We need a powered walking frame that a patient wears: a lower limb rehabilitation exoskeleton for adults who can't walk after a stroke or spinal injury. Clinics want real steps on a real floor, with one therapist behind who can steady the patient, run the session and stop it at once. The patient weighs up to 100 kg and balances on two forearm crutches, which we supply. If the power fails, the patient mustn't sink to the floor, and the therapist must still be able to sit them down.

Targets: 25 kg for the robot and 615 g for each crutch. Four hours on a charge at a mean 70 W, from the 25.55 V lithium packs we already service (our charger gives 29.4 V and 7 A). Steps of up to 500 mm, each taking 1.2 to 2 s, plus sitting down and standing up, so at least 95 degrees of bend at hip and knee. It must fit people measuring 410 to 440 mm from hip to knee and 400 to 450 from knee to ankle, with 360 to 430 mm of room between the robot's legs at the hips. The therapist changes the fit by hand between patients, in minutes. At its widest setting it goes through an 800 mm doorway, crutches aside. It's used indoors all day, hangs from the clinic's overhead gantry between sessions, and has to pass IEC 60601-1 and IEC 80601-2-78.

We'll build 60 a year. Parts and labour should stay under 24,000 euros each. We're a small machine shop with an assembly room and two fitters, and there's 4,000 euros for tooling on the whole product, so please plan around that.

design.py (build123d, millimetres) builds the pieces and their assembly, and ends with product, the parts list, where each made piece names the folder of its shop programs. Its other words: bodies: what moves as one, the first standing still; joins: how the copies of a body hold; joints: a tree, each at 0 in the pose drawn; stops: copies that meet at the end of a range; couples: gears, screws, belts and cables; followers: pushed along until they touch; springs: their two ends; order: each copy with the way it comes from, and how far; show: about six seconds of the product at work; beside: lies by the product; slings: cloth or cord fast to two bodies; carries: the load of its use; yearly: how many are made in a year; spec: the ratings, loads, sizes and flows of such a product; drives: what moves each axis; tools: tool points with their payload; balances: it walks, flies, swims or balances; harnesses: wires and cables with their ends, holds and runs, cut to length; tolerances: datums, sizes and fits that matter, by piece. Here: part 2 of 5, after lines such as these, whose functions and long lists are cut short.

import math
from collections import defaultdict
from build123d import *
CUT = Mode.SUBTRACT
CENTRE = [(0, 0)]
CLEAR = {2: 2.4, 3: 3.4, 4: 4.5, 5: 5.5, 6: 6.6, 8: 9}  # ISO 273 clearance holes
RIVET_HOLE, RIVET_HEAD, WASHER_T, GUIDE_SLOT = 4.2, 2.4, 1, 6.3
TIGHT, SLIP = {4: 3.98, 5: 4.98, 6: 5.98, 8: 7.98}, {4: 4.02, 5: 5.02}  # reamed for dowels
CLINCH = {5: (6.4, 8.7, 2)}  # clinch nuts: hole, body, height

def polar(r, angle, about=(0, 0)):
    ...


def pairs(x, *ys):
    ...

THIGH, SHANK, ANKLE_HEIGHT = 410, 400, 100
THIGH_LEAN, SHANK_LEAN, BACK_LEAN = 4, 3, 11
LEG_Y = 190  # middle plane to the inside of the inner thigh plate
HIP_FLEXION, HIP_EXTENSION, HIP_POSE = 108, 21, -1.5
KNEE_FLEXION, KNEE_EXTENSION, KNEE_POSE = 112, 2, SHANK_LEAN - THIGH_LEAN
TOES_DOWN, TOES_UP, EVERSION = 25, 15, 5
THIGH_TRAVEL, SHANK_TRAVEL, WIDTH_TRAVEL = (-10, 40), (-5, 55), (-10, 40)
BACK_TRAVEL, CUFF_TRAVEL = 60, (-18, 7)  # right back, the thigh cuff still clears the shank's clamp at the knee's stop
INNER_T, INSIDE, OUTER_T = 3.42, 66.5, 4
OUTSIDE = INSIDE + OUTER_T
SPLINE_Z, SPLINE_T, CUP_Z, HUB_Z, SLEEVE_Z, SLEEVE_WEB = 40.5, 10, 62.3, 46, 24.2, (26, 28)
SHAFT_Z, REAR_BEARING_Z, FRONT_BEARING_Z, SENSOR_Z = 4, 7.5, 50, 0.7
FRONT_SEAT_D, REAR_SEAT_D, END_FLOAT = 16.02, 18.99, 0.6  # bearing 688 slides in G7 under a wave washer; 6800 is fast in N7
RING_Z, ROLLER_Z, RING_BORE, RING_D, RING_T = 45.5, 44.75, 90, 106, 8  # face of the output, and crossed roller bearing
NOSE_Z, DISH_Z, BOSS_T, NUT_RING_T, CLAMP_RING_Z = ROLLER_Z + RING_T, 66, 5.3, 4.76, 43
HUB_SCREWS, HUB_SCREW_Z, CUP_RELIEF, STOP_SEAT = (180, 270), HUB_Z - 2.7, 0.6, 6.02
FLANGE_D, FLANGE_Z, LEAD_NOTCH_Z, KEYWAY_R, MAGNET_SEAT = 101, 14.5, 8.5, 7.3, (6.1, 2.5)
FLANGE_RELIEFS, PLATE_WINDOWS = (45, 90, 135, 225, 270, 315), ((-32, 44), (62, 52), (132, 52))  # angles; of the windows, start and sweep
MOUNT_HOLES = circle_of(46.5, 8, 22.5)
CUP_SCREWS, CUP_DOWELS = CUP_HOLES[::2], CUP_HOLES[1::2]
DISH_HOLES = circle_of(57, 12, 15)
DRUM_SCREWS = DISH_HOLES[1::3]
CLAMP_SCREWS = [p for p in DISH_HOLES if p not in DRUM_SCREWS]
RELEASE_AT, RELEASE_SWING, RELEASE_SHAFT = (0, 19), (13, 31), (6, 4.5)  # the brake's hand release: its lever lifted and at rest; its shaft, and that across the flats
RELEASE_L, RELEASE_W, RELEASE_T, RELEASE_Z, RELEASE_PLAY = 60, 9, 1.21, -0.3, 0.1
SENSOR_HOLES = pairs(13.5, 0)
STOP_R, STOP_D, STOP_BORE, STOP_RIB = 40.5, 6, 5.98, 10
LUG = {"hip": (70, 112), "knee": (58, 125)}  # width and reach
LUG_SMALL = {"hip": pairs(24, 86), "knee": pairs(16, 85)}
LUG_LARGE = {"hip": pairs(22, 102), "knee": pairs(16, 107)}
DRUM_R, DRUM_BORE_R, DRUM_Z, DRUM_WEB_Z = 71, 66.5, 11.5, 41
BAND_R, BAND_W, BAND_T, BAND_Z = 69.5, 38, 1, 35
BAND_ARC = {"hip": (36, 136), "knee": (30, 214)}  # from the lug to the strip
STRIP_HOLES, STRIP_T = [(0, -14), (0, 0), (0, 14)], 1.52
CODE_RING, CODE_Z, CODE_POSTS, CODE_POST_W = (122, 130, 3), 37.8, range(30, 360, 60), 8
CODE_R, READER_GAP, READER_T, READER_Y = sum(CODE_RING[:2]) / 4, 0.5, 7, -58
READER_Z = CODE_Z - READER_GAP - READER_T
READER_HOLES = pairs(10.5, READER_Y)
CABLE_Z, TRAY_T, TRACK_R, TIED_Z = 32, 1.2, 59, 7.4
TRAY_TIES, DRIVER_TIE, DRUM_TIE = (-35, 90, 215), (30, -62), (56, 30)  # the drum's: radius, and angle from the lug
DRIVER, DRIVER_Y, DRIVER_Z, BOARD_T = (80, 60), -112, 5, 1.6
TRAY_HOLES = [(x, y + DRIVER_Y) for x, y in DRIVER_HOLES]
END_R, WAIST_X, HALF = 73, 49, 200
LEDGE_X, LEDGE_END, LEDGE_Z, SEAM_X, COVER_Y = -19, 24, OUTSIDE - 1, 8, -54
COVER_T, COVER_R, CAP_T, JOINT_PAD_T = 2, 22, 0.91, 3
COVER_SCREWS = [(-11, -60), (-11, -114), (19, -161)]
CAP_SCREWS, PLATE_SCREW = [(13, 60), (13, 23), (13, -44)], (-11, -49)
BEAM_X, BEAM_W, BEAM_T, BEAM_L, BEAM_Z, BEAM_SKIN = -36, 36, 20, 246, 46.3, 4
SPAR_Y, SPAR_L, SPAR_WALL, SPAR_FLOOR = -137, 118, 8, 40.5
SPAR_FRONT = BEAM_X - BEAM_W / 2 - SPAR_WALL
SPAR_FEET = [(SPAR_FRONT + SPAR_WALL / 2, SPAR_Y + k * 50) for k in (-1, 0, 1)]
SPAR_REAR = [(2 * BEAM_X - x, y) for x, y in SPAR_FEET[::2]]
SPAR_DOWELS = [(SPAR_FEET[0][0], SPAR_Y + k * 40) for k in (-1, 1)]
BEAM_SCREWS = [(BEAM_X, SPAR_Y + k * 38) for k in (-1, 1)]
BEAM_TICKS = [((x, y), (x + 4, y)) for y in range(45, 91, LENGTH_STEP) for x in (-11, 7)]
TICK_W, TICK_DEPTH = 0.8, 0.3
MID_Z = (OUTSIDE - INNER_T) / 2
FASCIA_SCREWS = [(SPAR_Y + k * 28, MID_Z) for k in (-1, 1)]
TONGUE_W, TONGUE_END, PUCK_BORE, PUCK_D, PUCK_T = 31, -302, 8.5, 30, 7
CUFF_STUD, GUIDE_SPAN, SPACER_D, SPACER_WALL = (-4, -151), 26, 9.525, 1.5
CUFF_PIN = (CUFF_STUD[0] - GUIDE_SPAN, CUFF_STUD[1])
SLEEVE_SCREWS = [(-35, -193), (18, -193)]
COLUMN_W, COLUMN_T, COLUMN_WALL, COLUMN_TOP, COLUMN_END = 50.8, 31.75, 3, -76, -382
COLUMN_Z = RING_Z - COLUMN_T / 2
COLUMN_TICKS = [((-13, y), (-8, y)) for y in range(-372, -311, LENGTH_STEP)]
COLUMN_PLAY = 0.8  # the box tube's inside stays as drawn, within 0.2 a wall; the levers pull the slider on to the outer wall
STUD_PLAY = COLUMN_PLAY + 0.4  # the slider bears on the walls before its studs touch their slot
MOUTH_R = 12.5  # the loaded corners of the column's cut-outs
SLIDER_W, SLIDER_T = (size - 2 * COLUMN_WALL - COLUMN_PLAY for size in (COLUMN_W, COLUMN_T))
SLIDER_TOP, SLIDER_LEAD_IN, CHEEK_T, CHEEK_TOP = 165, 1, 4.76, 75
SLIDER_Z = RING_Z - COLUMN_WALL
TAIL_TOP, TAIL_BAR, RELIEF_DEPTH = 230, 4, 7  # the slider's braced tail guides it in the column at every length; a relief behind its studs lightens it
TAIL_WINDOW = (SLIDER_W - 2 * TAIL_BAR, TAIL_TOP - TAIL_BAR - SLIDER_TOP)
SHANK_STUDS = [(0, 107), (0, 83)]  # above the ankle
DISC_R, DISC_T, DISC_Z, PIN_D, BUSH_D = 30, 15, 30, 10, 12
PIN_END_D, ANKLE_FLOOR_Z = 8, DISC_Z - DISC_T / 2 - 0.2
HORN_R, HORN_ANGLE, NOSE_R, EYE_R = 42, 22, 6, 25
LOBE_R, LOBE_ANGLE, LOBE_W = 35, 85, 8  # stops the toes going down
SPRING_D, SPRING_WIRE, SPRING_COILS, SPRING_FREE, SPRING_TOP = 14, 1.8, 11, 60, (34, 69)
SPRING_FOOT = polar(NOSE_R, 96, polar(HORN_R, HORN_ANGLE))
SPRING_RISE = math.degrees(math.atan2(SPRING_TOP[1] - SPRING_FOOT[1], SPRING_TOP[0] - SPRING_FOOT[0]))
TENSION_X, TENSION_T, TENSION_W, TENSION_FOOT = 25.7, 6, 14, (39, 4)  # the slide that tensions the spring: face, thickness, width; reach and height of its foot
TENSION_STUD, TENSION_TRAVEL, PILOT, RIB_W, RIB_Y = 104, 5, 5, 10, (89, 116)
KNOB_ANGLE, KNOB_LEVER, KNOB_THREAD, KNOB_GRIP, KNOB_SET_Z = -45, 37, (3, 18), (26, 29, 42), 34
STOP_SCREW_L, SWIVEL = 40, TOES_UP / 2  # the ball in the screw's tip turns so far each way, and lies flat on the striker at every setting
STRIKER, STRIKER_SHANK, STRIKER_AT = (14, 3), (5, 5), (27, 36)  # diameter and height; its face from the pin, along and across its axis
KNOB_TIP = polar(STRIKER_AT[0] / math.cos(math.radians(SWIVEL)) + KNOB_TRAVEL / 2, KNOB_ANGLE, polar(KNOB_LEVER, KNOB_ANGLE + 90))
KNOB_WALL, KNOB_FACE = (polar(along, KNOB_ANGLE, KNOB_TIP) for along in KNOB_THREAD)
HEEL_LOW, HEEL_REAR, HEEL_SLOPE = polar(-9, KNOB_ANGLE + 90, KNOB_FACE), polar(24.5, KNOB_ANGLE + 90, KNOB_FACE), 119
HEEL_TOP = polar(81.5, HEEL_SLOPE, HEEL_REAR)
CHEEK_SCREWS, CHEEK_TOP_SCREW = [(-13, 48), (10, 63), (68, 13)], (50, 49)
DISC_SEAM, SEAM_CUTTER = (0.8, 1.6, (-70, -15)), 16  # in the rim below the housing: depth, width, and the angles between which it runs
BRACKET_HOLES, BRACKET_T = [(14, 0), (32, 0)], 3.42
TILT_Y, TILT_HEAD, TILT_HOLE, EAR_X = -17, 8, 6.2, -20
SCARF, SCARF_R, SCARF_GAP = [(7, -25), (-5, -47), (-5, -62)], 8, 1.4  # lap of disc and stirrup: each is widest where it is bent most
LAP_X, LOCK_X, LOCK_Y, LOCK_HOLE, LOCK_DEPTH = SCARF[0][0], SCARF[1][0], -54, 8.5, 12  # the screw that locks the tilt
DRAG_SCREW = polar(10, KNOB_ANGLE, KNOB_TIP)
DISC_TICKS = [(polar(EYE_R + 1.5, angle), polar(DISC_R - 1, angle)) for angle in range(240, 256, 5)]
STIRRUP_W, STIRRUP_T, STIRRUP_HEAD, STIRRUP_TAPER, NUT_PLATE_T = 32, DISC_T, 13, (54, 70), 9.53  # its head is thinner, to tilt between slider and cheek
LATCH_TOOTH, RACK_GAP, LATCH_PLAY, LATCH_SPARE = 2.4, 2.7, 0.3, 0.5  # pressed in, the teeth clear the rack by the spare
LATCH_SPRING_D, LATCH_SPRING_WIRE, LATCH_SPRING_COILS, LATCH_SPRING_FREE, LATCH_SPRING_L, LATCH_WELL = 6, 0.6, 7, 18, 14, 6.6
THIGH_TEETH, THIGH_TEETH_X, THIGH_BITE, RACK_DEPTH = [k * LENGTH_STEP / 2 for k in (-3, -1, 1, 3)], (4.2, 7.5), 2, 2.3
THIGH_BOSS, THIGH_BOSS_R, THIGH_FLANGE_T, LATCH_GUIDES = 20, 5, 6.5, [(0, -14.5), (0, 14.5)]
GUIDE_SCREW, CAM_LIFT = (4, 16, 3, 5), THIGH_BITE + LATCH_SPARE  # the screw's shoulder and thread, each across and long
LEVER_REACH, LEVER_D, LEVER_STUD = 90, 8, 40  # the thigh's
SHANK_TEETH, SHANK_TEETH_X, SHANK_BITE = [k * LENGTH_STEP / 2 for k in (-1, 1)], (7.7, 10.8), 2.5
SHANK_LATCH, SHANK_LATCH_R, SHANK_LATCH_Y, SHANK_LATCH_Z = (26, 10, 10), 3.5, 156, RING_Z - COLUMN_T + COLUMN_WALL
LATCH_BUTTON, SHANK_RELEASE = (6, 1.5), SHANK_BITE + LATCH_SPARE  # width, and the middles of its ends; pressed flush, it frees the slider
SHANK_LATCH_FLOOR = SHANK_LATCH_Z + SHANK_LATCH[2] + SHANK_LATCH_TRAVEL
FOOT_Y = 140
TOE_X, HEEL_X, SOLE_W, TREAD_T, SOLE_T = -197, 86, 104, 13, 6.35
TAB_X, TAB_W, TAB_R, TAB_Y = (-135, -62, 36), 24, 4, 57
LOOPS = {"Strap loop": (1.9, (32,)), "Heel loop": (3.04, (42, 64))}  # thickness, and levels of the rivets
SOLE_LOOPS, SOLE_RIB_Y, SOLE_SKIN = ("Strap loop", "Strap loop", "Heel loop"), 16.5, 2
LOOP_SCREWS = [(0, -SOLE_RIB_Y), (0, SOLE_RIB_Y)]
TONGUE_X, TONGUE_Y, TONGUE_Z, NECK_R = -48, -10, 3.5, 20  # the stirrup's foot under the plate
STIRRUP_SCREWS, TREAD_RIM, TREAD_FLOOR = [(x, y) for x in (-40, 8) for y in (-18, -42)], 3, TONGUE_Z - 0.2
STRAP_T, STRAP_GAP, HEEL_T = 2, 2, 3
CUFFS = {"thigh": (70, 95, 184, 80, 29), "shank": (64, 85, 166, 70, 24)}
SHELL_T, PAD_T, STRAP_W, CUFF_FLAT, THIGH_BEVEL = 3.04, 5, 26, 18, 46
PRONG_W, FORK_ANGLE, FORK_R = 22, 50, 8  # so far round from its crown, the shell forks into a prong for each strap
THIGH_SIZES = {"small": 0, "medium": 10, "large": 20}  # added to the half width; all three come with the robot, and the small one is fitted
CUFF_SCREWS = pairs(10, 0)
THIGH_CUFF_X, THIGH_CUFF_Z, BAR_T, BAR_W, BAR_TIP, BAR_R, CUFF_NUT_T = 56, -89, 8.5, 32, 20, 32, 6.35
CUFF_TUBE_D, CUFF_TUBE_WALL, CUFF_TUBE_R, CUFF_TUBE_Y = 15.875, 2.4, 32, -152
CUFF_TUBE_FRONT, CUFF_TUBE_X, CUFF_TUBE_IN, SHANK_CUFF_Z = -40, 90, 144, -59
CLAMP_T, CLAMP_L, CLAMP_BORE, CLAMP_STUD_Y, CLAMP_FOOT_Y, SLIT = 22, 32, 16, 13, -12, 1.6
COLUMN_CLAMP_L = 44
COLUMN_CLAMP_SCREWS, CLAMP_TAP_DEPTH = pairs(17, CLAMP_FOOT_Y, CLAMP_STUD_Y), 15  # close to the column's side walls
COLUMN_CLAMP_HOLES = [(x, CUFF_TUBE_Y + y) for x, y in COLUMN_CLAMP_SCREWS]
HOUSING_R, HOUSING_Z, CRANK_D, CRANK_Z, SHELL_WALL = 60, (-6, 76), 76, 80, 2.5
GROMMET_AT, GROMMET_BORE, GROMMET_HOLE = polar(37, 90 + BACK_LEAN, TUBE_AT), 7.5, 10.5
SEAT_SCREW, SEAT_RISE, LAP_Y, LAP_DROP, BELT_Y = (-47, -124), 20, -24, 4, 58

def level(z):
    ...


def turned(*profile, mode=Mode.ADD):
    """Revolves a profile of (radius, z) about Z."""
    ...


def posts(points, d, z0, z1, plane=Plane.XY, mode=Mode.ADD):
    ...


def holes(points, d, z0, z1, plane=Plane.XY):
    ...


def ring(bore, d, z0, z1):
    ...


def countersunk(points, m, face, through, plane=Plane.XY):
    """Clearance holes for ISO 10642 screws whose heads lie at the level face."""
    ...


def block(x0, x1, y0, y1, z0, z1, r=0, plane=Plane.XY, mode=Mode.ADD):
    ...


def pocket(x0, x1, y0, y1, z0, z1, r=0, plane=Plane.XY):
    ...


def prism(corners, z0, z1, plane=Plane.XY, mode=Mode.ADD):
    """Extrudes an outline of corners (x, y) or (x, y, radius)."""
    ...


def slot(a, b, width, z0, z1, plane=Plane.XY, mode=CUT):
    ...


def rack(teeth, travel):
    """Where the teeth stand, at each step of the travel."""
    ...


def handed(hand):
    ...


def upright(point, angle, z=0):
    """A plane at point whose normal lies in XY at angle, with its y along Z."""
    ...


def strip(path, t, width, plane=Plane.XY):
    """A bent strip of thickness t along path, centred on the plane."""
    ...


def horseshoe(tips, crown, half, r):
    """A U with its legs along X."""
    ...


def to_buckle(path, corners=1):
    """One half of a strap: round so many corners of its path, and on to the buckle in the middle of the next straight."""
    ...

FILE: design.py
def make_output_dish(joint):
    """Joins the flexspline to the output bearing, and carries the lug and both hard stops."""
    width, reach = LUG[joint]
    rim = 60.5
    middle, travel = (90, HIP_FLEXION + HIP_EXTENSION) if joint == "hip" else (270, KNEE_FLEXION + KNEE_EXTENSION)
    stop = travel / 2 + math.degrees(math.asin((STOP_D + STOP_RIB) / 2 / STOP_R))
    with BuildPart() as dish:
        with BuildSketch(level(RING_Z)) as outline:
            Circle(rim)
            Rectangle(width, reach, align=(Align.CENTER, Align.MIN))
            fillet([v for v in outline.vertices() if v.Y > 1], 5)
            with PolarLocations(69.5, 9, 150, 270):
                Circle(13, mode=CUT)
        extrude(amount=DISH_Z - RING_Z)
        holes(CENTRE, RING_D, RING_Z, NOSE_Z)
        holes(CENTRE, RING_D - 4, NOSE_Z, NOSE_Z + 4)
        with BuildSketch(level(NOSE_Z + 4)) as floor:
            Circle(RING_D / 2 - 2)
            for angle in (middle - stop, middle + stop):
                with Locations(polar(46, angle)):
                    Rectangle(24, STOP_RIB, rotation=angle, mode=CUT)
            fillet([v for v in floor.vertices() if math.hypot(v.X, v.Y) > 50 and abs(v.Y) > 1], 3.5)
        extrude(amount=CUP_Z + CUP_RELIEF - NOSE_Z - 4, mode=CUT)  # 1 mm over the cup's diaphragm
        posts(CENTRE, 40, CUP_Z, DISH_Z)
        posts(CENTRE, 19.98, FRONT_BEARING_Z, CUP_Z)  # pilot of the flexspline
        holes(CENTRE, FRONT_SEAT_D, FRONT_BEARING_Z, FRONT_BEARING_Z + 5 + END_FLOAT)
        holes(CENTRE, BUSH_D, FRONT_BEARING_Z, DISH_Z)
        countersunk(CUP_SCREWS, 5, DISH_Z, CUP_Z)
        holes(CUP_DOWELS, TIGHT[5], CUP_Z, DISH_Z)
        holes(DISH_HOLES, 3, RING_Z, RING_Z + 9)
        web = LUG_LARGE[joint][1][0] - 8
        pocket(-web, web, 64, reach - 5, RING_Z, CUP_Z, 5)
        pocket(9 - width / 2, width / 2 - 9, 62, 79, RING_Z, CUP_Z, 7)
        countersunk(LUG_SMALL[joint], 4, DISH_Z, RING_Z)
        if joint == "hip":
            holes(LUG_LARGE[joint], 8, RING_Z, RING_Z + 16.5)
        else:
            holes(LUG_LARGE[joint], 8.2, RING_Z, DISH_Z)
    return dish.part


def make_pivot_stub():
    r = PIN_D / 2 - 0.02
    with BuildPart() as stub:
        turned((2.5, 58), (r - 0.5, 58), (r, 58.5), (r, INSIDE), (3.99, INSIDE), (3.99, OUTSIDE - 0.6), (3.6, OUTSIDE - 0.2), (2.5, OUTSIDE - 0.2))
    return stub.part


def make_drum(joint):
    """The turning rim between the side plates, with the groove for the band."""
    low, high, seat = BAND_Z - BAND_W / 2 - 0.5, BAND_Z + BAND_W / 2 + 0.5, CLAMP_RING_Z
    with BuildPart() as drum:
        turned((DRUM_BORE_R, DRUM_Z), (DRUM_R, DRUM_Z), (DRUM_R, low), (BAND_R, low), (BAND_R, high), (DRUM_R, high), (DRUM_R, DISH_Z), (DRUM_R - 2, DISH_Z),
               (DRUM_R - 2, high + 2), (DRUM_BORE_R, high + 2), (DRUM_BORE_R, seat), (52.5, seat), (52.5, DRUM_WEB_Z), (DRUM_BORE_R, DRUM_WEB_Z))
        pocket(-LUG[joint][0] / 2 - 0.4, LUG[joint][0] / 2 + 0.4, 0, END_R, RING_Z - 0.4, DISH_Z)
        holes(DRUM_SCREWS, CLEAR[3], 0, seat)
        holes(CLAMP_SCREWS, 6.2, 0, seat)
        for angle in CODE_POSTS:
            pocket(-CODE_POST_W / 2 - 0.5, CODE_POST_W / 2 + 0.5, DRUM_WEB_Z, seat, 58, CODE_R + 0.5, plane=upright((0, 0), angle))
        for way in (-1, 1):
            holes(STRIP_HOLES, 3, DRUM_BORE_R - 1, DRUM_R, upright((0, 0), 90 + way * BAND_ARC[joint][1], BAND_Z))
        if joint == "hip":
            entry = upright((0, 0), 90, CABLE_Z)
            posts(CENTRE, GROMMET_HOLE + 4.5, DRUM_BORE_R - 0.5, BAND_R, entry)
            holes(CENTRE, GROMMET_HOLE + 3, DRUM_BORE_R - 0.5 + SHELL_WALL, DRUM_R, entry)
            holes(CENTRE, GROMMET_HOLE, 60, DRUM_R, entry)
            for angle in (-DRUM_TIE[1], DRUM_TIE[1]):
                tie_bridge(polar(DRUM_TIE[0], 90 + angle), angle, DRUM_WEB_Z, -1)
    return drum.part


def band_path(joint):
    sweep, r = BAND_ARC[joint][1] - BAND_ARC[joint][0], BAND_R + BAND_T / 2
    corner, bend = r / math.cos(math.radians(sweep / 4)), r - 1.3 / math.tan(math.radians(sweep / 4))
    return [(r, -4), (*polar(corner, sweep / 4), bend), (*polar(corner, 3 * sweep / 4), bend), polar(2, sweep + 90, polar(r, sweep))]


def make_rim_band(joint):
    with BuildPart() as band:
        strip(band_path(joint), BAND_T, BAND_W)
        holes(STRIP_HOLES, CLEAR[2], BAND_R - 1, DRUM_R, Plane.YZ)
    return band.part


def make_band_strip():
    with BuildPart() as bar:
        slot((0, -15.5), (0, 15.5), 7, 0, STRIP_T, mode=Mode.ADD)
        countersunk(STRIP_HOLES, 2, STRIP_T, 0)
    return bar.part


def tie_bridge(point, angle, z, rise=1):
    """A bar on two feet, along angle, for a cable tie to pass under."""
    plane = Plane((*point, z), x_dir=(*polar(1, angle), 0), z_dir=(0, 0, rise))
    block(-4.5, 4.5, -2, 2, 0, 3, plane=plane)
    pocket(-2, 2, -2, 2, 0, 1.5, plane=plane)


def make_driver_tray():
    """The fixed rim of the joint, which keeps the leads off the drum; it carries the reader, the tie bridges and the driver."""
    roof = DRUM_Z - 0.7
    with BuildPart() as tray:
        turned((65, roof - TRAY_T), (74.4, roof - TRAY_T), (74.4, 50), (73.2, 50), (73.2, roof), (65, roof))
        block(-42, 42, -2 * END_R, 0, 0, INSIDE, mode=Mode.INTERSECT)
        ring(2 * DRUM_R - 3.2, 2 * DRUM_R, 0, roof)
        ring(129.2, 131.6, 0, 24)
        pocket(-38, 38, -END_R, 0, 0, roof - TRAY_T)
        posts(CENTRE, 2 * DRUM_R, 0, TRAY_T)
        block(-40, 40, DRIVER_Y - 30, -50, 0, TRAY_T, 4)
        holes(CENTRE, FLANGE_D + 0.4, 0, TRAY_T)
        pocket(-29, 29, DRIVER_Y - 12, DRIVER_Y + 12, 0, TRAY_T, 3)  # window for the gap pad
        posts(TRAY_HOLES, 7.5, 0, DRIVER_Z)
        holes(TRAY_HOLES, CLEAR[3], 0, DRIVER_Z)
        for x, y in READER_HOLES:
            block(x - 2.8, x + 2.8, y - 4.5, y + 4.5, 0, READER_Z, 2)
        holes(READER_HOLES, 1.8, READER_Z - 8, READER_Z)
        for angle in TRAY_TIES:
            tie_bridge(polar(TRACK_R, angle), angle + 90, TRAY_T)
        for spot in pairs(*DRIVER_TIE):
            tie_bridge(spot, 90, TRAY_T)
    return tray.part


def make_board(size, fixings, pegs=(), t=BOARD_T):
    with BuildPart() as board:
        block(-size[0] / 2, size[0] / 2, -size[1] / 2, size[1] / 2, 0, t, 2)
        for spots, d in ((fixings, 3.2), (pegs, 3)):
            if spots:
                holes(spots, d, 0, t)
    return board.part


SENSOR_OUTLINE = [(s * x, y, 1.5) for s in (1, -1) for x, y in [(6.5, -19), (6.5, -4.5), (16.5, -4.5), (16.5, 4.5), (6.5, 4.5), (6.5, 8)][::s]]


def make_sensor_board():
    with BuildPart() as board:
        prism(SENSOR_OUTLINE, 0, 1)
        holes(SENSOR_HOLES, 2.2, 0, 1)
    return board.part


def make_pad(width, height, t, r=4):
    with BuildPart() as pad:
        block(-width / 2, width / 2, -height / 2, height / 2, 0, t, r)
    return pad.part


# Thigh case. A knee half is a hip half of the other hand, upside down.

def release_way(start, room=0):
    """What the brake's release lever sweeps, from start along it."""
    sides = [(angle, polar(s * (RELEASE_W / 2 + room), angle + 90, RELEASE_AT)) for s, angle in zip((-1, 1), RELEASE_SWING)]
    return [polar(along, angle, foot) for s, (angle, foot) in zip((1, -1), sides) for along in (start, END_R)[::s]]


def make_inner_plate(hand):
    with BuildPart() as plate:
        posts(CENTRE, 2 * END_R, -INNER_T, 0)
        block(-END_R, WAIST_X, -HALF + 0.5, 0, -INNER_T, 0)
        countersunk(MOUNT_HOLES + SPAR_FEET, 4, -INNER_T, 0)
        holes(SPAR_DOWELS, SLIP[4], -INNER_T, 0)
        holes(CENTRE, 72, -INNER_T, 0)  # clear of the brake's heat and the sensor's screws
        prism(release_way(0), -INNER_T, 0, mode=CUT)
        with BuildSketch():  # windows under the pad
            for start, angle in PLATE_WINDOWS:
                with BuildLine(mode=Mode.PRIVATE):
                    arc = CenterArc((0, 0), 60.5, start, angle)
                SlotArc(arc, 13)
        extrude(amount=-INNER_T, mode=CUT)
        holes(TRAY_HOLES + SLEEVE_SCREWS, 3, -INNER_T, 0)
        holes([SEAT_SCREW], CLINCH[5][0], -INNER_T, 0)
        holes([CUFF_STUD], CLEAR[6], -INNER_T, 0)
        holes([CUFF_PIN], TIGHT[6], -INNER_T, 0)
        handed(hand)
    return plate.part


def make_outer_plate(joint, hand):
    tongue = (BEAM_X - TONGUE_W / 2, BEAM_X + TONGUE_W / 2)
    with BuildPart() as plate:
        with BuildSketch(level(INSIDE)) as outline:
            Circle(END_R)
            Polygon((-END_R, 0), (-END_R, -HALF + 0.5), (LEDGE_END, -HALF + 0.5), (LEDGE_END, 0), align=None)
            fillet(outline.vertices().sort_by_distance((LEDGE_END, -END_R, 0))[0], 5)
        extrude(amount=OUTER_T)
        if joint == "hip":
            block(*tongue, TONGUE_END, -HALF + 20, INSIDE, OUTSIDE, 6)
            holes([(x + s * 3.5, -HALF + 0.5) for x, s in zip(tongue, (-1, 1))], 7, INSIDE, OUTSIDE)  # corner reliefs
            holes([(BEAM_X, SPAR_Y)], PUCK_D + 0.4, INSIDE, OUTSIDE)
            pocket(BEAM_X - 12, BEAM_X + 12, -184, -158, INSIDE, OUTSIDE, 3.5)  # window over the scale
            pocket(*tongue, -117, -48, LEDGE_Z, OUTSIDE, 8)
        else:
            pocket(tongue[0] - 0.3, tongue[1] + 0.3, -HALF - 10, -TONGUE_END - THIGH - THIGH_TRAVEL[0] + 1, INSIDE, OUTSIDE, 6)
            pocket(*tongue, -92, -12, LEDGE_Z, OUTSIDE, 8)
        prism([(-58, 2, 3.5), (-16, 2, 3.5), (-16, 18, 5), (-8, 30, 5), (-8, 60, 3.5), (-44, 42, 30)], LEDGE_Z, OUTSIDE, mode=CUT)
        prism([(SEAM_X, 80), (SEAM_X, COVER_Y), (LEDGE_X, COVER_Y, 3.5), (LEDGE_X, -HALF), (80, -HALF), (80, 80)], LEDGE_Z, OUTSIDE, mode=CUT)
        holes([(0, -29)], 12, LEDGE_Z, OUTSIDE)
        prism([(20, -46, 4), (48, -46, 4), (68, 0, 50), (50, 44, 50), (20, 62, 4)], INSIDE, LEDGE_Z - 1, mode=CUT)  # pocket behind the cap, and window under the cover
        pocket(-6, 17, -138, -66, INSIDE, OUTSIDE, 7)
        holes(CENTRE, 8, INSIDE, OUTSIDE)
        countersunk(SPAR_FEET, 4, OUTSIDE, INSIDE)
        countersunk(SPAR_REAR, 4, LEDGE_Z, INSIDE)
        holes(COVER_SCREWS + CAP_SCREWS + [PLATE_SCREW], 3, INSIDE, OUTSIDE)
        if joint == "knee":
            holes([CUFF_STUD], CLEAR[6], INSIDE, OUTSIDE)
        handed(hand)
    return plate.part


def make_joint_cap():
    with BuildPart() as cap:
        posts(CENTRE, 2 * END_R, -CAP_T / 2, CAP_T / 2)
        block(SEAM_X + 0.4, END_R, COVER_Y + 0.2, END_R, -CAP_T, CAP_T, mode=Mode.INTERSECT)
        prism([(28, -31, 4), (56, -31, 4), (68, 6, 50), (54, 36, 40), (28, 54, 4)], -CAP_T, CAP_T, mode=CUT)  # sunk panel
        holes(CAP_SCREWS, CLEAR[3], -CAP_T, CAP_T)
    return cap.part


def make_joint_pad():
    """Keeps the warm plate off the wearer's hip and knee"""
    with BuildPart() as pad:
        posts(CENTRE, 2 * END_R - 6, -JOINT_PAD_T / 2, JOINT_PAD_T / 2)
        holes(MOUNT_HOLES, 10, -JOINT_PAD_T, JOINT_PAD_T)
        prism(release_way(RELEASE_L - 8, 8), -JOINT_PAD_T, JOINT_PAD_T, mode=CUT)  # a fingertip reaches the brake's release from behind
    return pad.part


def make_spar():
    """Ties the side plates together and guides the beam and its latch"""
    y0, y1, rear, seat = SPAR_Y - SPAR_L / 2, SPAR_Y + SPAR_L / 2, 2 * BEAM_X - SPAR_FRONT, (THIGH_BOSS + LATCH_PLAY) / 2
    with BuildPart() as spar:
        block(SPAR_FRONT, rear, y0, y1, SPAR_FLOOR, INSIDE)
        block(SPAR_FRONT, SPAR_FRONT + SPAR_WALL, y0, y1, 27, SPAR_FLOOR)
        for ends in ((y0, y0 + 26), (SPAR_Y - 9, SPAR_Y + 9), (y1 - 26, y1)):
            block(SPAR_FRONT, SPAR_FRONT + SPAR_WALL, *ends, 0, 27)
        pocket(BEAM_X - BEAM_W / 2, BEAM_X + BEAM_W / 2, y0, y1, BEAM_Z, INSIDE)
        for s in (-1, 1):
            pocket(BEAM_X - 12, BEAM_X + 12, SPAR_Y + s * 19, SPAR_Y + s * 32, 0, BEAM_Z, 5)
        pocket(rear - 3, rear + 20, SPAR_Y - 44, SPAR_Y + 44, SPAR_FLOOR, INSIDE, 10)
        holes(SPAR_FEET, 4, 0, 12)
        holes(SPAR_DOWELS, TIGHT[4], 0, 10)
        holes(SPAR_FEET + SPAR_REAR, 4, INSIDE - 12, INSIDE)
        pocket(BEAM_X - seat, BEAM_X + seat, SPAR_Y - seat, SPAR_Y + seat, 0, BEAM_Z, THIGH_BOSS_R)
        holes([(BEAM_X, SPAR_Y + y) for x, y in LATCH_GUIDES], GUIDE_SCREW[2], 0, BEAM_Z)
        holes(BEAM_SCREWS, 6, 0, INSIDE)
        holes(FASCIA_SCREWS, CLEAR[3], SPAR_FRONT, SPAR_FRONT + SPAR_WALL, Plane.YZ)
    return spar.part


def make_beam():
    stud, rib = THIGH / 2 + SPAR_Y, 10.7
    with BuildPart() as beam:
        block(-BEAM_W / 2 + 0.05, BEAM_W / 2 - 0.05, -BEAM_L / 2, BEAM_L / 2, 0, BEAM_T, 3)
        pocket(-14, 14, -BEAM_L / 2 + 5, 16, BEAM_SKIN, BEAM_T, 7)
        slot((0, stud + THIGH_TRAVEL[0] + 0.2), (0, stud + THIGH_TRAVEL[1] - 0.2), 8.4, 0, BEAM_T)
        for x, end in ((-rib, BEAM_L / 2 - 9), (0, 42), (rib, BEAM_L / 2 - 9)):
            slot((x, 25), (x, end), 7, 0, BEAM_T - BEAM_SKIN)
        for y in rack(THIGH_TEETH, THIGH_TRAVEL):  # across the lands beside the stud's slot
            pocket(-rib, rib, stud + y - RACK_GAP / 2, stud + y + RACK_GAP / 2, 0, RACK_DEPTH)
        holes([(0, -55), (0, -81)], 18, 0, BEAM_SKIN)  # for lightness
        holes([(0, -THIGH / 2 - y) for x, y in BEAM_SCREWS], 6.2, 0, BEAM_SKIN)
        for a, b in BEAM_TICKS:
            slot(a, b, TICK_W, BEAM_T - TICK_DEPTH, BEAM_T)
    return beam.part


def make_thigh_latch():
    """The thigh lever's nut: its flange draws the spar against the beam, and its boss takes the teeth's load into the spar's floor"""
    half, root, low, (inner, outer) = THIGH_BOSS / 2, BEAM_Z - 0.3, SPAR_FLOOR - THIGH_FLANGE_T, THIGH_TEETH_X
    seat, tip = SPAR_FLOOR - GUIDE_SCREW[1] + LATCH_SPRING_L, LATCH_GUIDES[1][1] + 5
    with BuildPart() as latch:
        prism([(s * x, s * y, r) for s in (1, -1) for x, y, r in ((half, -half, 3), (half, half, 3), (4.5, tip, 4), (-4.5, tip, 4))], low, SPAR_FLOOR)
        block(-half, half, -half, half, SPAR_FLOOR, root, THIGH_BOSS_R)
        for s, y in pairs(1, *THIGH_TEETH):
            block(s * inner, s * outer, y - LATCH_TOOTH / 2, y + LATCH_TOOTH / 2, root, BEAM_Z + THIGH_BITE)
        holes(CENTRE, LEVER_D, low, root)
        holes(LATCH_GUIDES, CLEAR[GUIDE_SCREW[0]], low, SPAR_FLOOR)
        holes(LATCH_GUIDES, LATCH_WELL, low, seat)
    return latch.part


def make_fascia(joint):
    """The thigh's flat front; the lower one has a tongue that shuts the gap of the telescope."""
    half, face = OUTSIDE - MID_Z, -END_R - 2.5
    with BuildPart() as fascia:
        block(face, -END_R, -HALF + 0.5, 0, -half, half)
        chamfer(fascia.edges().group_by(Axis.X)[0], 1.5)
        for z in (-1, 1):
            block(-END_R, -END_R + 6, -HALF + 4, -45, z * 30, z * 32)
        spots = [(y, 0) for y, z in FASCIA_SCREWS]
        posts(spots, 8, -END_R, SPAR_FRONT, Plane.YZ)
        holes(spots, 2.4, -END_R, SPAR_FRONT, Plane.YZ)
        if joint == "knee":
            block(-END_R, -END_R + 2, -HALF + 1, -HALF + 14, -29, 29)
            block(-END_R + 0.5, -END_R + 2, -HALF - 54, -HALF + 1, -29, 29)
            slot((-HALF - 33, 0), (-HALF - 60, 0), 9, -END_R, SPAR_FRONT, Plane.YZ)
    return fascia.part


def cover_section(inset, front, low):
    top = LEDGE_Z + COVER_T - inset
    return [(front, low), (WAIST_X - inset, low), (WAIST_X - inset, top, COVER_R - inset), (front, top)]


def make_rear_cover(joint, hand):
    with BuildPart() as cover:
        prism(cover_section(0, LEDGE_X + 0.4, 0.2), -COVER_Y + 0.3, HALF - 0.5, Plane.XZ)
        prism(cover_section(COVER_T, LEDGE_X, 0), 0, HALF, Plane.XZ, CUT)
        holes(CENTRE, 2 * END_R + 0.8, 0, LEDGE_Z)
        prism([(LEDGE_X, COVER_Y), (LEDGE_X + 4, COVER_Y), (LEDGE_X, COVER_Y - 4)], 0, 2 * OUTSIDE, mode=CUT)
        pocket(LEDGE_END - 1, LEDGE_END + 5, -END_R - 4, -60, INSIDE - 0.4, LEDGE_Z)
        holes(COVER_SCREWS, CLEAR[3], LEDGE_Z, 2 * OUTSIDE)
        if joint == "knee":
            holes([CUFF_STUD], 18, LEDGE_Z, 2 * OUTSIDE)
        handed(hand)
    return cover.part


def make_gap_sleeve(hand):
    inset, wall, start = COVER_T + 0.5, 1.4, HALF - 13
    with BuildPart() as sleeve:
        prism(cover_section(inset, -50, 0.5), start, HALF + 54, Plane.XZ)
        prism(cover_section(inset + wall, -51, 0.5 + wall), start, HALF + 54, Plane.XZ, CUT)
        pocket(-51, LEDGE_END + 1, -2 * HALF, 0, 30, OUTSIDE)
        block(-50, WAIST_X - inset, -HALF + 1, -start, 0, 0.5)
        holes(SLEEVE_SCREWS, CLEAR[3], 0, 3)
        handed(hand)
    return sleeve.part


# Cuffs, about the middle of the shell's back; Z is along the limb

def cuff_path(limb, layer, wider=0):
    half, (shell, depth) = CUFFS[limb][0] + wider, CUFFS[limb][1:3]
    if layer in ("shell", "rear pad"):
        inset = SHELL_T / 2 if layer == "shell" else SHELL_T + PAD_T / 2
        return horseshoe(-shell + 22 * (layer != "shell"), -inset, half - inset, half - inset - CUFF_FLAT)
    off, tips = (STRAP_T / 2, 24 - shell) if layer == "strap" else (-PAD_T / 2, -shell - 2)
    if limb == "shank":
        return horseshoe(tips, -depth - off, half + off, half + off - CUFF_FLAT)
    bevel = THIGH_BEVEL + off * (1 - math.tan(math.pi / 8))  # the thigh's buckles lie on the outer front corner
    return [(tips, -half - off), (bevel - depth - off, -half - off, 42 + off), (-depth - off, bevel - half - off, 42 + off), (-depth - off, half + off, 52 + off), (tips, half + off)]


def make_cuff_shell(limb, wider=0):
    """A forked band of aluminium under the pad: it takes the straps' pull to the two screws."""
    half, (shell, depth, height, straps) = CUFFS[limb][0] + wider, CUFFS[limb][1:]
    with BuildPart() as cuff:
        strip(cuff_path(limb, "shell", wider), SHELL_T, height)
        for s in (-1, 1):
            pocket(0, s * shell, PRONG_W - height / 2, height / 2 - PRONG_W, 0, half, FORK_R, upright((CUFF_FLAT - half, s * CUFF_FLAT), s * FORK_ANGLE))
        fillet(cuff.edges().filter_by(Axis.Y).group_by(Axis.X)[0], FORK_R)
        holes([(12 - shell, z) for z in (-straps, straps)], RIVET_HOLE, -2 * half, 2 * half, Plane.XZ)
        holes(CUFF_SCREWS, CLEAR[5], -SHELL_T, 0, Plane.YZ)
    return cuff.part


def make_cuff_pad(limb, layer, wider=0):
    with BuildPart() as pad:
        strip(cuff_path(limb, layer, wider), PAD_T, CUFFS[limb][3] + 10)
        if layer == "rear pad":
            holes(CUFF_SCREWS, 15.5, -20, 0, Plane.YZ)
    return pad.part


CUFF_STRAPS = {"Thigh outer strap": to_buckle(cuff_path("thigh", "strap")), "Shank strap": to_buckle(cuff_path("shank", "strap"))}


def make_cuff_strap(name):
    tip, aside = CUFF_STRAPS[name][0]
    with BuildPart() as strap:
        strip(CUFF_STRAPS[name], STRAP_T, STRAP_W)
        holes([(tip - 12, 0)], RIVET_HOLE, -2 * aside, 2 * aside, Plane.XZ)
    return strap.part


BAR_SLOT = (CUFF_PIN[0] - CUFF_TRAVEL[1] + 0.15, 0), (CUFF_STUD[0] - CUFF_TRAVEL[0] - 0.15, 0)

BAR_HOLES = sorted({y + wider - THIGH_CUFF_Z for y, z in CUFF_SCREWS for wider in THIGH_SIZES.values()})  # a pair for each size of cuff
BAR_PATH = [(CUFF_PIN[0] - CUFF_TRAVEL[1] - 18, INNER_T + BAR_T / 2), (THIGH_CUFF_X + BAR_T / 2, INNER_T + BAR_T / 2, BAR_R + BAR_T / 2), (THIGH_CUFF_X + BAR_T / 2, BAR_HOLES[-1] + 8)]


def make_cuff_bar():
    """Milled from plate; full width through its corner, where the cuff bends it most."""
    (front, y), (x, _, r), (_, end) = BAR_PATH
    with BuildPart() as bar:
        strip(BAR_PATH, BAR_T, BAR_W)
        for s in (-1, 1):
            prism([(front, s * BAR_TIP / 2), (CUFF_PIN[0], s * BAR_W / 2), (front, s * BAR_W / 2)][::s], -2 * y, 0, Plane.XZ, CUT)
            prism([(end, s * BAR_TIP / 2), (end, s * BAR_W / 2), (y + r, s * BAR_W / 2)][::s], x - BAR_T, x + BAR_T, Plane.YZ, CUT)
        slot(*BAR_SLOT, GUIDE_SLOT, -20, 0, Plane.XZ)
        holes([(a, 0) for a in BAR_HOLES], 5, THIGH_CUFF_X, THIGH_CUFF_X + BAR_T, Plane.YZ)
    return bar.part


def make_cuff_nut():
    with BuildPart() as nut:
        slot((0, 0), (GUIDE_SPAN, 0), 16, 0, CUFF_NUT_T, mode=Mode.ADD)
        holes(CENTRE, 6, 0, CUFF_NUT_T)
        holes([(GUIDE_SPAN, 0)], GUIDE_SLOT, 0, CUFF_NUT_T)
    return nut.part


def make_cuff_tube():
    with BuildPart() as tube:
        with BuildLine():
            FilletPolyline((CUFF_TUBE_FRONT, 0), (CUFF_TUBE_X, 0), (CUFF_TUBE_X, CUFF_TUBE_IN), radius=CUFF_TUBE_R)
        with BuildSketch(Plane.YZ.offset(CUFF_TUBE_FRONT)):
            Circle(CUFF_TUBE_D / 2)
            Circle(CUFF_TUBE_D / 2 - CUFF_TUBE_WALL, mode=CUT)
        sweep()
    return tube.part


def make_tube_plug():
    r = CUFF_TUBE_D / 2 - CUFF_TUBE_WALL + 0.3
    with BuildPart() as plug:
        turned((0, -10), (r - 0.6, -10), (r, -9), (r, 0), (9, 0), (9, 2), (7.5, 3.5), (0, 3.5))
    return plug.part


def split_clamp(length):
    x, z = CLAMP_T / 2, length / 2
    block(-x, x, CLAMP_FOOT_Y - 7, CLAMP_STUD_Y + 9, -z, z, 3)
    holes(CENTRE, CLAMP_BORE, -z, z)
    pocket(-SLIT / 2, SLIT / 2, 0, 30, -z, z)
    holes([(CLAMP_STUD_Y, 0)], 6, -x, 0, Plane.YZ)
    holes([(CLAMP_STUD_Y, 0)], CLEAR[6], 0, x, Plane.YZ)


def make_tube_clamp():
    with BuildPart() as clamp:
        split_clamp(CLAMP_L)
        holes([(CLAMP_FOOT_Y, a) for a, b in CUFF_SCREWS], 5, -CLAMP_T / 2, CLAMP_T / 2, Plane.YZ)
    return clamp.part


def make_column_clamp():
    """As wide as the column's face, so that the cuff's moment passes into the side walls."""
    with BuildPart() as clamp:
        split_clamp(COLUMN_CLAMP_L)
        holes([(y, a) for a, y in COLUMN_CLAMP_SCREWS], 5, -CLAMP_T / 2, CLAMP_TAP_DEPTH - CLAMP_T / 2, Plane.YZ)
    return clamp.part


# Shank, about the knee

def make_column(hand):
    x, z0 = COLUMN_W / 2, RING_Z - COLUMN_T
    with BuildPart() as column:
        block(-x, x, z0, RING_Z, -COLUMN_TOP, -COLUMN_END, COLUMN_WALL, Plane.XZ)
        pocket(COLUMN_WALL - x, x - COLUMN_WALL, z0 + COLUMN_WALL, SLIDER_Z, 0, SHANK, plane=Plane.XZ)
        prism([(-SHANK, z0 + COLUMN_WALL), (94 - SHANK, z0 + COLUMN_WALL, 4), (94 - SHANK, SLIDER_Z, MOUTH_R), (-SHANK, SLIDER_Z)], 0, x, Plane.YZ, CUT)  # the ankle housing passes here
        pocket(-SHANK - 10, 32 - SHANK, z0 + COLUMN_WALL, SLIDER_Z, -x, 0, MOUTH_R, Plane.YZ)  # and the ankle disc here
        pocket(-SHANK, RIB_Y[1] - SHANK_TRAVEL[0] + 5 - SHANK, DISC_Z - RIB_W / 2 - 0.5, DISC_Z + RIB_W / 2 + 0.5, 0, x, 4, Plane.YZ)  # and the rib of the spring's slide here
        top, low = SHANK_STUDS[0][1] - SHANK - SHANK_TRAVEL[0], SHANK_STUDS[1][1] - SHANK - SHANK_TRAVEL[1]
        slot((0, top - STUD_PLAY / 2), (0, low + STUD_PLAY / 2), 6 + STUD_PLAY, SLIDER_Z, RING_Z)
        slot((0, top + 15), (0, top + 42), 5, SLIDER_Z, RING_Z)
        latch, (width, end), (inner, outer) = SHANK_LATCH_Y - SHANK, LATCH_BUTTON, SHANK_TEETH_X  # the inner wall has a way for the latch's button between two racks
        slot((0, latch + end - SHANK_TRAVEL[0]), (0, latch - end - SHANK_TRAVEL[1]), width + 1, z0, SHANK_LATCH_Z)
        for s, y in pairs(1, *rack(SHANK_TEETH, SHANK_TRAVEL)):
            slot((s * (inner - COLUMN_PLAY / 2), latch - y), (s * (outer + COLUMN_PLAY / 2), latch - y), RACK_GAP, z0, SHANK_LATCH_Z)
        holes([(a, -b) for a, b in LUG_LARGE["knee"]], 8.2, SLIDER_Z, RING_Z)
        holes([(a, -b) for a, b in LUG_SMALL["knee"]], CLEAR[4], SLIDER_Z, RING_Z)
        holes(COLUMN_CLAMP_HOLES, CLEAR[5], SLIDER_Z, RING_Z)
        holes(COLUMN_CLAMP_HOLES, 10, z0, COLUMN_Z)  # way in for the clamp's screws
        for a, b in COLUMN_TICKS:
            slot(a, b, TICK_W, RING_Z - TICK_DEPTH, RING_Z)
        handed(hand)
    return column.part


def make_nut_plate():
    with BuildPart() as plate:
        block(-22, 22, 78, 118, 0, NUT_PLATE_T, 3)
        holes(LUG_LARGE["knee"], 8, 0, NUT_PLATE_T)
        holes(LUG_SMALL["knee"], 4, 0, NUT_PLATE_T)
    return plate.part


# Ankle, about its pin

SLIDER_OUTLINE = [(-SLIDER_W / 2, SLIDER_TOP, 3), (-SLIDER_W / 2, -EYE_R, EYE_R - 4), (EYE_R - 10, -EYE_R, 20), (EYE_R - 2, HEEL_LOW[1], 5),
                  (*HEEL_LOW, 3), (*HEEL_REAR, 4), (*HEEL_TOP, 4), (SLIDER_W / 2, HEEL_TOP[1], 5), (SLIDER_W / 2, SLIDER_TOP, 3)]
BRACKET_FACE = upright(polar(3, HEEL_SLOPE, HEEL_REAR), HEEL_SLOPE - 90, 27.5)


def make_slider(hand):
    z0, floor, seat = SLIDER_Z - SLIDER_T, ANKLE_FLOOR_Z, SLIDER_Z - CHEEK_T
    roof = [polar(s * 11, 6, SPRING_TOP) for s in (1, -1)]
    stop = LOBE_ANGLE + TOES_DOWN
    flank = polar(LOBE_W / 2, stop + 90)
    with BuildPart() as slider:
        prism(SLIDER_OUTLINE, z0, SLIDER_Z)
        block(-SLIDER_W / 2, SLIDER_W / 2, SHANK_LATCH_Y, TAIL_TOP, z0, floor, 3)
        (x, y), inset = (size / 2 for size in TAIL_WINDOW), TAIL_BAR * math.hypot(*TAIL_WINDOW) / math.prod(TAIL_WINDOW)
        for s in (-1, 1):  # a window on each side of the brace
            prism([(s * a * x, SLIDER_TOP + y + s * b * y, 3.5) for a, b in ((1, -1), (1, 1 - inset), (inset - 1, -1))], z0, floor, mode=CUT)
        pocket(-40, 90, -30, CHEEK_TOP, seat, SLIDER_Z)
        prism([(-30, 19), (-30, -30), polar(-40, 45, KNOB_WALL), (*polar(15.5, 45, KNOB_WALL), 4), (51, 28, 10), (45.8, 46, 10), (*roof[0], 3.5), (*roof[1], 3.5), (18.5, 38, 6), (*polar(42, 85), 20),
               (*polar(42, stop, flank), 3.5), (*polar(31.5, stop, flank), 1)], floor, seat, mode=CUT)  # room for disc, horn and spring
        pocket(TENSION_X - 3.5, TENSION_FOOT[0] + 0.5, SPRING_TOP[1] - 8, SPRING_TOP[1] + TENSION_FOOT[1] + 0.4, floor, seat, 3.5)
        pocket(TENSION_X - 3.5, TENSION_X + TENSION_T + 0.8, SPRING_TOP[1], HEEL_TOP[1] + 6, floor, SLIDER_Z)  # way of the spring's slide
        back, (low, high) = SLIDER_W / 2, RIB_Y
        prism([(back - 1, low - 3), (back, low - 3), (back, low, 3.3), (TENSION_X, low + 2.5, 1), (TENSION_X, high - 2.5, 1), (back, high, 3.3), (back, high + 3), (back - 1, high + 3)], DISC_Z - RIB_W / 2, DISC_Z + RIB_W / 2)
        wide, along = ((size + LATCH_PLAY) / 2 for size in SHANK_LATCH[:2])
        pocket(-18, 18, 117, SLIDER_TOP - 4, SHANK_LATCH_FLOOR + 2, SLIDER_Z, 7)
        pocket(-18, 18, 117, SHANK_LATCH_Y - along - 4, z0, SLIDER_Z, 7)
        pocket(-wide, wide, SHANK_LATCH_Y - along, SHANK_LATCH_Y + along, z0, SHANK_LATCH_FLOOR, SHANK_LATCH_R)  # seat of the latch
        prism([(SLIDER_TOP - SLIDER_LEAD_IN, SLIDER_Z), (SLIDER_TOP, SLIDER_Z), (SLIDER_TOP, SLIDER_Z - SLIDER_LEAD_IN)], -SLIDER_W / 2, SLIDER_W / 2, Plane.YZ, CUT)  # leads into the column
        slot((-12.5, 82), (-12.5, 107), 11, z0, SLIDER_Z)
        slot((12.5, 82), (12.5, 91), 11, z0, SLIDER_Z)
        pocket(-18, 18, 76.5, 135, z0, z0 + RELIEF_DEPTH, 5.5)
        pocket(-18, 4, 54, 72, floor, seat, 7)
        holes([(TENSION_STUD, DISC_Z)], 6, 7, TENSION_X, Plane.YZ)
        holes(CENTRE, PIN_END_D, z0, floor)
        holes(SHANK_STUDS, 6, z0, SLIDER_Z)
        holes(CHEEK_SCREWS, 5, seat - 14, seat)
        holes([CHEEK_TOP_SCREW], 3, seat - 8, seat)
        holes(CENTRE, 10, 0, KNOB_THREAD[1] + 1, upright(KNOB_TIP, KNOB_ANGLE, DISC_Z))
        holes([DRAG_SCREW], 4, z0, DISC_Z)
        holes(BRACKET_HOLES, 4, -7, 0, BRACKET_FACE)
        handed(hand)
    return slider.part


def make_shank_latch():
    """Lies in the slider against the column's inner wall; its button faces the other leg"""
    (wide, long, deep), (width, end), face = SHANK_LATCH, LATCH_BUTTON, SHANK_LATCH_Z
    with BuildPart() as latch:
        block(-wide / 2, wide / 2, -long / 2, long / 2, face, face + deep, SHANK_LATCH_R)
        slot((0, -end), (0, end), width, face - COLUMN_WALL - SHANK_RELEASE, face, mode=Mode.ADD)
        for s, y in pairs(1, *SHANK_TEETH):
            slot(*[(s * x, y) for x in SHANK_TEETH_X], LATCH_TOOTH, face - SHANK_BITE, face, mode=Mode.ADD)
        holes(CENTRE, LATCH_WELL, SHANK_LATCH_FLOOR - LATCH_SPRING_L, face + deep)
    return latch.part


def make_spring_slide():
    """Pushed down and clamped by its lever, it makes the ankle stiffer."""
    (reach, height), rear, low, top = TENSION_FOOT, TENSION_X + TENSION_T, SPRING_TOP[1], TENSION_STUD + TENSION_TRAVEL
    with BuildPart() as slide:
        seat = lambda x, below=0: (x, low - below + (x - SPRING_TOP[0]) * math.tan(math.radians(SPRING_RISE - 90)))
        prism([seat(TENSION_X), seat(reach), (reach, low + height, 3.4), (rear, low + height, 2), (rear, top + 10, 2), (TENSION_X, top + 10)], -TENSION_W / 2, TENSION_W / 2)
        slot((TENSION_STUD + 0.15, 0), (top - 0.15, 0), GUIDE_SLOT, TENSION_X, rear, Plane.YZ)
        a, b = SPRING_TOP[0] - PILOT / 2, SPRING_TOP[0] + PILOT / 2
        prism([seat(TENSION_X), (*seat(a), 2), (*seat(a, 4), 1), (*seat(b, 4), 1), (*seat(b), 2), seat(reach), seat(rear, -1)], -PILOT / 2, PILOT / 2)  # pilot of the spring
    return slide.part


def make_cheek(hand):
    with BuildPart() as cheek:
        prism(SLIDER_OUTLINE, SLIDER_Z - CHEEK_T, SLIDER_Z)
        pocket(-40, 90, CHEEK_TOP - 0.3, SLIDER_TOP, 0, SLIDER_Z)
        holes(CENTRE, PIN_END_D, 0, SLIDER_Z)
        countersunk(CHEEK_SCREWS, 5, SLIDER_Z, 0)
        holes([CHEEK_TOP_SCREW], CLEAR[3], 0, SLIDER_Z)
        handed(hand)
    return cheek.part


def make_ankle_pin():
    """Pressed into the slider; its shoulders lie between slider and cheek"""
    r, tight, slip, lead = PIN_D / 2 - 0.01, PIN_END_D / 2 + 0.015, PIN_END_D / 2 - 0.01, 0.4
    low, shoulder, high = SLIDER_Z - SLIDER_T + 0.3, SLIDER_Z - CHEEK_T - 0.2, SLIDER_Z - 0.3
    with BuildPart() as pin:
        turned((0, low), (tight - lead, low), (tight, low + lead), (tight, ANKLE_FLOOR_Z), (r, ANKLE_FLOOR_Z), (r, shoulder - lead), (r - lead / 2, shoulder), (slip, shoulder),
               (slip, high - lead), (slip - lead, high), (0, high))
    return pin.part


def make_ankle_bracket():
    with BuildPart() as bracket:
        prism([(4, -9, 3), (42, -9), (72, -6, 3), (72, 6, 3), (42, 9), (4, 9, 3)], 0, BRACKET_T)
        countersunk(BRACKET_HOLES, 4, BRACKET_T, 0)
    return bracket.part


STRIKER_ANGLE = KNOB_ANGLE + SWIVEL + SHANK_LEAN
STRIKER_SEAT = polar(STRIKER_AT[0] - STRIKER[1], STRIKER_ANGLE, polar(STRIKER_AT[1], STRIKER_ANGLE + 90))
STRIKER_PLANE = upright(STRIKER_SEAT, STRIKER_ANGLE)


def scarf(rise, front):
    """The line between disc and stirrup, down to where it runs out at front."""
    x, y = SCARF[-1]
    return [*[(a, b + rise, SCARF_R) for a, b in SCARF], (front, y + rise + front - x)]


def make_ankle_disc():
    z, roof, front, rear = DISC_T / 2, TILT_Y + TILT_HEAD, -STIRRUP_W / 2, STIRRUP_W / 2 + 0.3
    nose, tail = polar(HORN_R, HORN_ANGLE + SHANK_LEAN), scarf(0, front + 1.5)
    low, high = (polar(s * STRIKER[0] / 2, STRIKER_ANGLE + 90, STRIKER_SEAT) for s in (-3, 1))
    with BuildPart() as disc:
        with BuildSketch(level(-z)) as outline:
            Circle(DISC_R)
            for r, angle, width in ((HORN_R, HORN_ANGLE, 2 * NOSE_R), (LOBE_R, LOBE_ANGLE, LOBE_W)):
                SlotCenterPoint(polar(r / 2, angle + SHANK_LEAN), polar(r, angle + SHANK_LEAN), width)
            Polygon((0, 0), low, high, polar(NOSE_R, 70, nose), align=None)
            Polygon((front, 0), (front, tail[-1][1]), (LAP_X, tail[-1][1]), (LAP_X, 0), align=None)
            fillet([v for v in outline.vertices() if abs(math.hypot(v.X, v.Y) - DISC_R) < 0.1 and (v.Y > 5 or v.X < -1)], 3.5)
            fillet(outline.vertices().sort_by_distance((DISC_R, -1, 0))[0], 3.5)
        extrude(amount=DISC_T)
        root = PILOT / 2, math.sqrt(NOSE_R ** 2 - PILOT ** 2 / 4)
        flank = [(0, 0), polar(3, -25, root), (*root, 2.5), (PILOT / 2, NOSE_R + 4.5, 1.5)]
        prism([*flank, *[(-x, *rest) for x, *rest in flank[:0:-1]]], -PILOT / 2, PILOT / 2, Plane((*nose, 0)))  # pilot of the spring
        pocket(-STRIKER[0] / 2 - 2, STRIKER[0], -z, z, 0, NOSE_R, plane=STRIKER_PLANE)
        prism([(rear, roof, 2.5), (LAP_X, roof, 2.5), *tail, (rear, tail[-1][1] - 1)], -z, z, mode=CUT)
        pocket(-2 * DISC_R, EAR_X, -2 * DISC_R, roof, -z, z, 2.5)  # seat of the tilt screw's head
        holes(CENTRE, BUSH_D, -z, z)
        holes([(TILT_Y, 0)], TILT_HOLE, EAR_X, LAP_X, Plane.YZ)
        holes([(LOCK_Y, 0)], LOCK_HOLE, EAR_X, LAP_X, Plane.YZ)
        holes(CENTRE, STRIKER_SHANK[0], -STRIKER_SHANK[1] - 0.7, 0, STRIKER_PLANE)
        holes([polar(17, angle) for angle in (80, 130)], 9, -z, z)
        depth, width, (start, end) = DISC_SEAM
        with BuildSketch():
            with BuildLine(mode=Mode.PRIVATE):
                seam = CenterArc((0, 0), DISC_R - depth + SEAM_CUTTER / 2, start, end - start)
            SlotArc(seam, SEAM_CUTTER)
        extrude(amount=width / 2, both=True, mode=CUT)
        for a, b in DISC_TICKS:
            for face in (-z, z - TICK_DEPTH):
                slot(a, b, TICK_W, face, face + TICK_DEPTH)
    return disc.part


def make_striker():
    (head, height), (shank, length) = STRIKER, STRIKER_SHANK
    with BuildPart() as pad:
        posts(CENTRE, head, 0, height)
        posts(CENTRE, shank + 0.02, -length, 0)
        for end in (0, -1):
            chamfer(pad.edges().group_by(Axis.Z)[end], 0.3)
    return pad.part


def make_stop_screw():
    with BuildPart() as screw:
        with Locations((0, 0, 1.8)):
            Sphere(3.5)
        pocket(-5, 5, -5, 5, -5, 0, plane=Plane.XY.rotated((0, -SWIVEL, 0)))  # the ball's flat, as the striker leaves it
        turned((0, 1), (3.8, 1), (5, 2.5), (5, STOP_SCREW_L - 0.8), (4.2, STOP_SCREW_L), (0, STOP_SCREW_L))
        with BuildSketch(level(STOP_SCREW_L)):
            RegularPolygon(2.5, 6, major_radius=False)
        extrude(amount=-6, mode=CUT)
    return screw.part


def make_stop_knob():
    """On the end of the stop screw, it sets how far the toes may rise."""
    r, start, end = KNOB_GRIP[0] / 2, *KNOB_GRIP[1:]
    with BuildPart() as knob:
        turned((5, start - 1), (r - 1, start - 1), (r, start), (r, end), (r - 1, end + 1), (5, end + 1))
        holes([(0, KNOB_SET_Z)], 3, 0, r, Plane.YZ)
    return knob.part


SPRING_L = math.dist(SPRING_FOOT, SPRING_TOP)
STIRRUP_Y = FOOT_Y - LEG_Y - DISC_Z


# Foot: X to the rear, Z up, the stirrup toward -Y

def make_stirrup(hand):
    y0, y1, pivot = STIRRUP_Y - STIRRUP_T / 2, STIRRUP_Y + STIRRUP_T / 2, ANKLE_HEIGHT + TILT_Y
    top, crest = pivot + TILT_HEAD, TILT_HEAD * math.tan(math.radians(EVERSION / 2))
    head, (low, high), bevel = STIRRUP_HEAD / 2, STIRRUP_TAPER, 2.5
    with BuildPart() as stirrup:  # the flat of its head stops the tilt at 0, the bevel at full eversion
        prism([(TONGUE_Y, TONGUE_Z), (TONGUE_Y, TREAD_T), (y1, TREAD_T, NECK_R), (y1, low), (STIRRUP_Y + head, high, 40), (STIRRUP_Y + head, top), (STIRRUP_Y - crest, top),
               (STIRRUP_Y - head, top - (head - crest) * math.tan(math.radians(EVERSION))), (STIRRUP_Y - head, high, 40), (y0, low), (y0, TONGUE_Z, 16)], TONGUE_X, STIRRUP_W / 2, Plane.YZ)
        prism([(TONGUE_X, -SOLE_W / 2), (TONGUE_X, y0), (-STIRRUP_W / 2, y0), (-STIRRUP_W / 2, -SOLE_W / 2, NECK_R)], 0, top, mode=CUT)
        prism([(-STIRRUP_W, top), (LAP_X + bevel, top), (LAP_X, top - bevel), *scarf(ANKLE_HEIGHT - SCARF_GAP, -STIRRUP_W / 2 - 1)], 0, -y0, Plane.XZ, CUT)
        prism([(STIRRUP_W / 2 - bevel, top), (STIRRUP_W / 2, top - bevel), (STIRRUP_W / 2, top)], 0, -y0, Plane.XZ, CUT)
        holes([(STIRRUP_Y, pivot)], 6, LAP_X, STIRRUP_W, Plane.YZ)
        holes([(STIRRUP_Y + crest * (TILT_Y - LOCK_Y) / TILT_HEAD, ANKLE_HEIGHT + LOCK_Y)], 5, LOCK_X, LOCK_X + LOCK_DEPTH, Plane.YZ)  # blind: the rear face, which each step stretches, stays whole
        holes(STIRRUP_SCREWS, 6, 0, TREAD_T)
        handed(hand)
    return stirrup.part


def sole_outline(grow):
    y = SOLE_W / 2 + grow
    return [(TOE_X - grow, -y, 46 + grow), (HEEL_X + grow, -y, 36 + grow), (HEEL_X + grow, y, 36 + grow), (TOE_X - grow, y, 46 + grow)]


def loop_path(name):
    t, rivets = LOOPS[name]
    return horseshoe(rivets[-1] + 9, TREAD_T - t / 2, TAB_Y + t / 2, TAB_R + t / 2)


def make_loop(name):
    """Passes under the plate, and stands up on both sides for a strap. X is up."""
    with BuildPart() as loop:
        strip(loop_path(name), LOOPS[name][0], TAB_W)
        holes([(z, 0) for z in LOOPS[name][1]], RIVET_HOLE, -SOLE_W, SOLE_W, Plane.XZ)
        holes([(y, x) for x, y in LOOP_SCREWS], CLEAR[3], 0, TREAD_T, Plane.YZ)
    return loop.part


def make_foot_plate():
    """Solid where it passes the ankle's moment to the stirrup, ribbed at toe and heel. Drilled for a stirrup on either side."""
    top = TREAD_T + SOLE_T
    with BuildPart() as plate:
        prism(sole_outline(0), TREAD_T, top)
        for x0, x1, inset in ((TOE_X + 7, -88, (20, 0)), (24, HEEL_X - 6, (0, -14))):
            pocket(x0, x1, 3.5 - SOLE_RIB_Y, SOLE_RIB_Y - 3.5, TREAD_T, top - SOLE_SKIN, 7)
            for s in (-1, 1):
                pocket(x0 + inset[0], x1 + inset[1], s * (SOLE_RIB_Y + 3.5), s * (SOLE_W / 2 - 6), TREAD_T, top - SOLE_SKIN, 12)
        holes([(at + x, y) for at in TAB_X for x, y in LOOP_SCREWS], 3, TREAD_T, top)
        countersunk([(x, s * y) for x, y in STIRRUP_SCREWS for s in (-1, 1)], 6, top, TREAD_T)
    return plate.part


def make_tread():
    with BuildPart() as tread:
        prism(sole_outline(TREAD_RIM), 0, TREAD_T)
        for corners in ([(TOE_X - 4, 9), (TOE_X - 4, 0), (TOE_X + 60, 0)], [(HEEL_X + 4, 8), (HEEL_X + 4, 0), (HEEL_X - 26, 0)]):
            prism(corners, -SOLE_W, SOLE_W, Plane.XZ, CUT)
        for x in (-128, -94, -44, -10):
            depth = 2.8 if x < TONGUE_X else TREAD_FLOOR - 2  # shallower under the stirrup
            prism([(x - 8, 0), (x - 6, depth), (x + 6, depth), (x + 8, 0)], -SOLE_W, SOLE_W, Plane.XZ, CUT)
        for s in (-1, 1):
            pocket(TAB_X[1], STIRRUP_W / 2 + 0.5, s * (TONGUE_Y + 0.5), -s * SOLE_W, TREAD_T - 2.1, TREAD_T)
            pocket(TONGUE_X - 0.5, STIRRUP_W / 2 + 0.5, s * (TONGUE_Y + 0.5), -s * SOLE_W, TREAD_FLOOR, TREAD_T)
        for x, name in zip(TAB_X, SOLE_LOOPS):
            pocket(x - TAB_W / 2 - 0.5, x + TAB_W / 2 + 0.5, -SOLE_W, SOLE_W, TREAD_T - LOOPS[name][0] - 0.2, TREAD_T)
        for x in (*TAB_X, -109, -88, 59):  # cored out under the plate
            for s in (-1, 1):
                pocket(x - 7, x + 7, s * 4, s * 45, 6.5, TREAD_T, 3)
    return tread.part


def make_insole():
    with BuildPart() as insole:
        prism(sole_outline(-2), 0, 1.5)
    return insole.part


HEEL_PATH = horseshoe(TAB_X[2] - 14, HEEL_X + 2, TAB_Y - HEEL_T / 2, 38)
HEEL_H, HEEL_Z = 42, 53


def make_heel_cup():
    with BuildPart() as cup:
        strip(HEEL_PATH, HEEL_T, HEEL_H)
        holes([(TAB_X[2], z - HEEL_Z) for z in LOOPS["Heel loop"][1]], RIVET_HOLE, -SOLE_W, SOLE_W, Plane.XZ)
    return cup.part
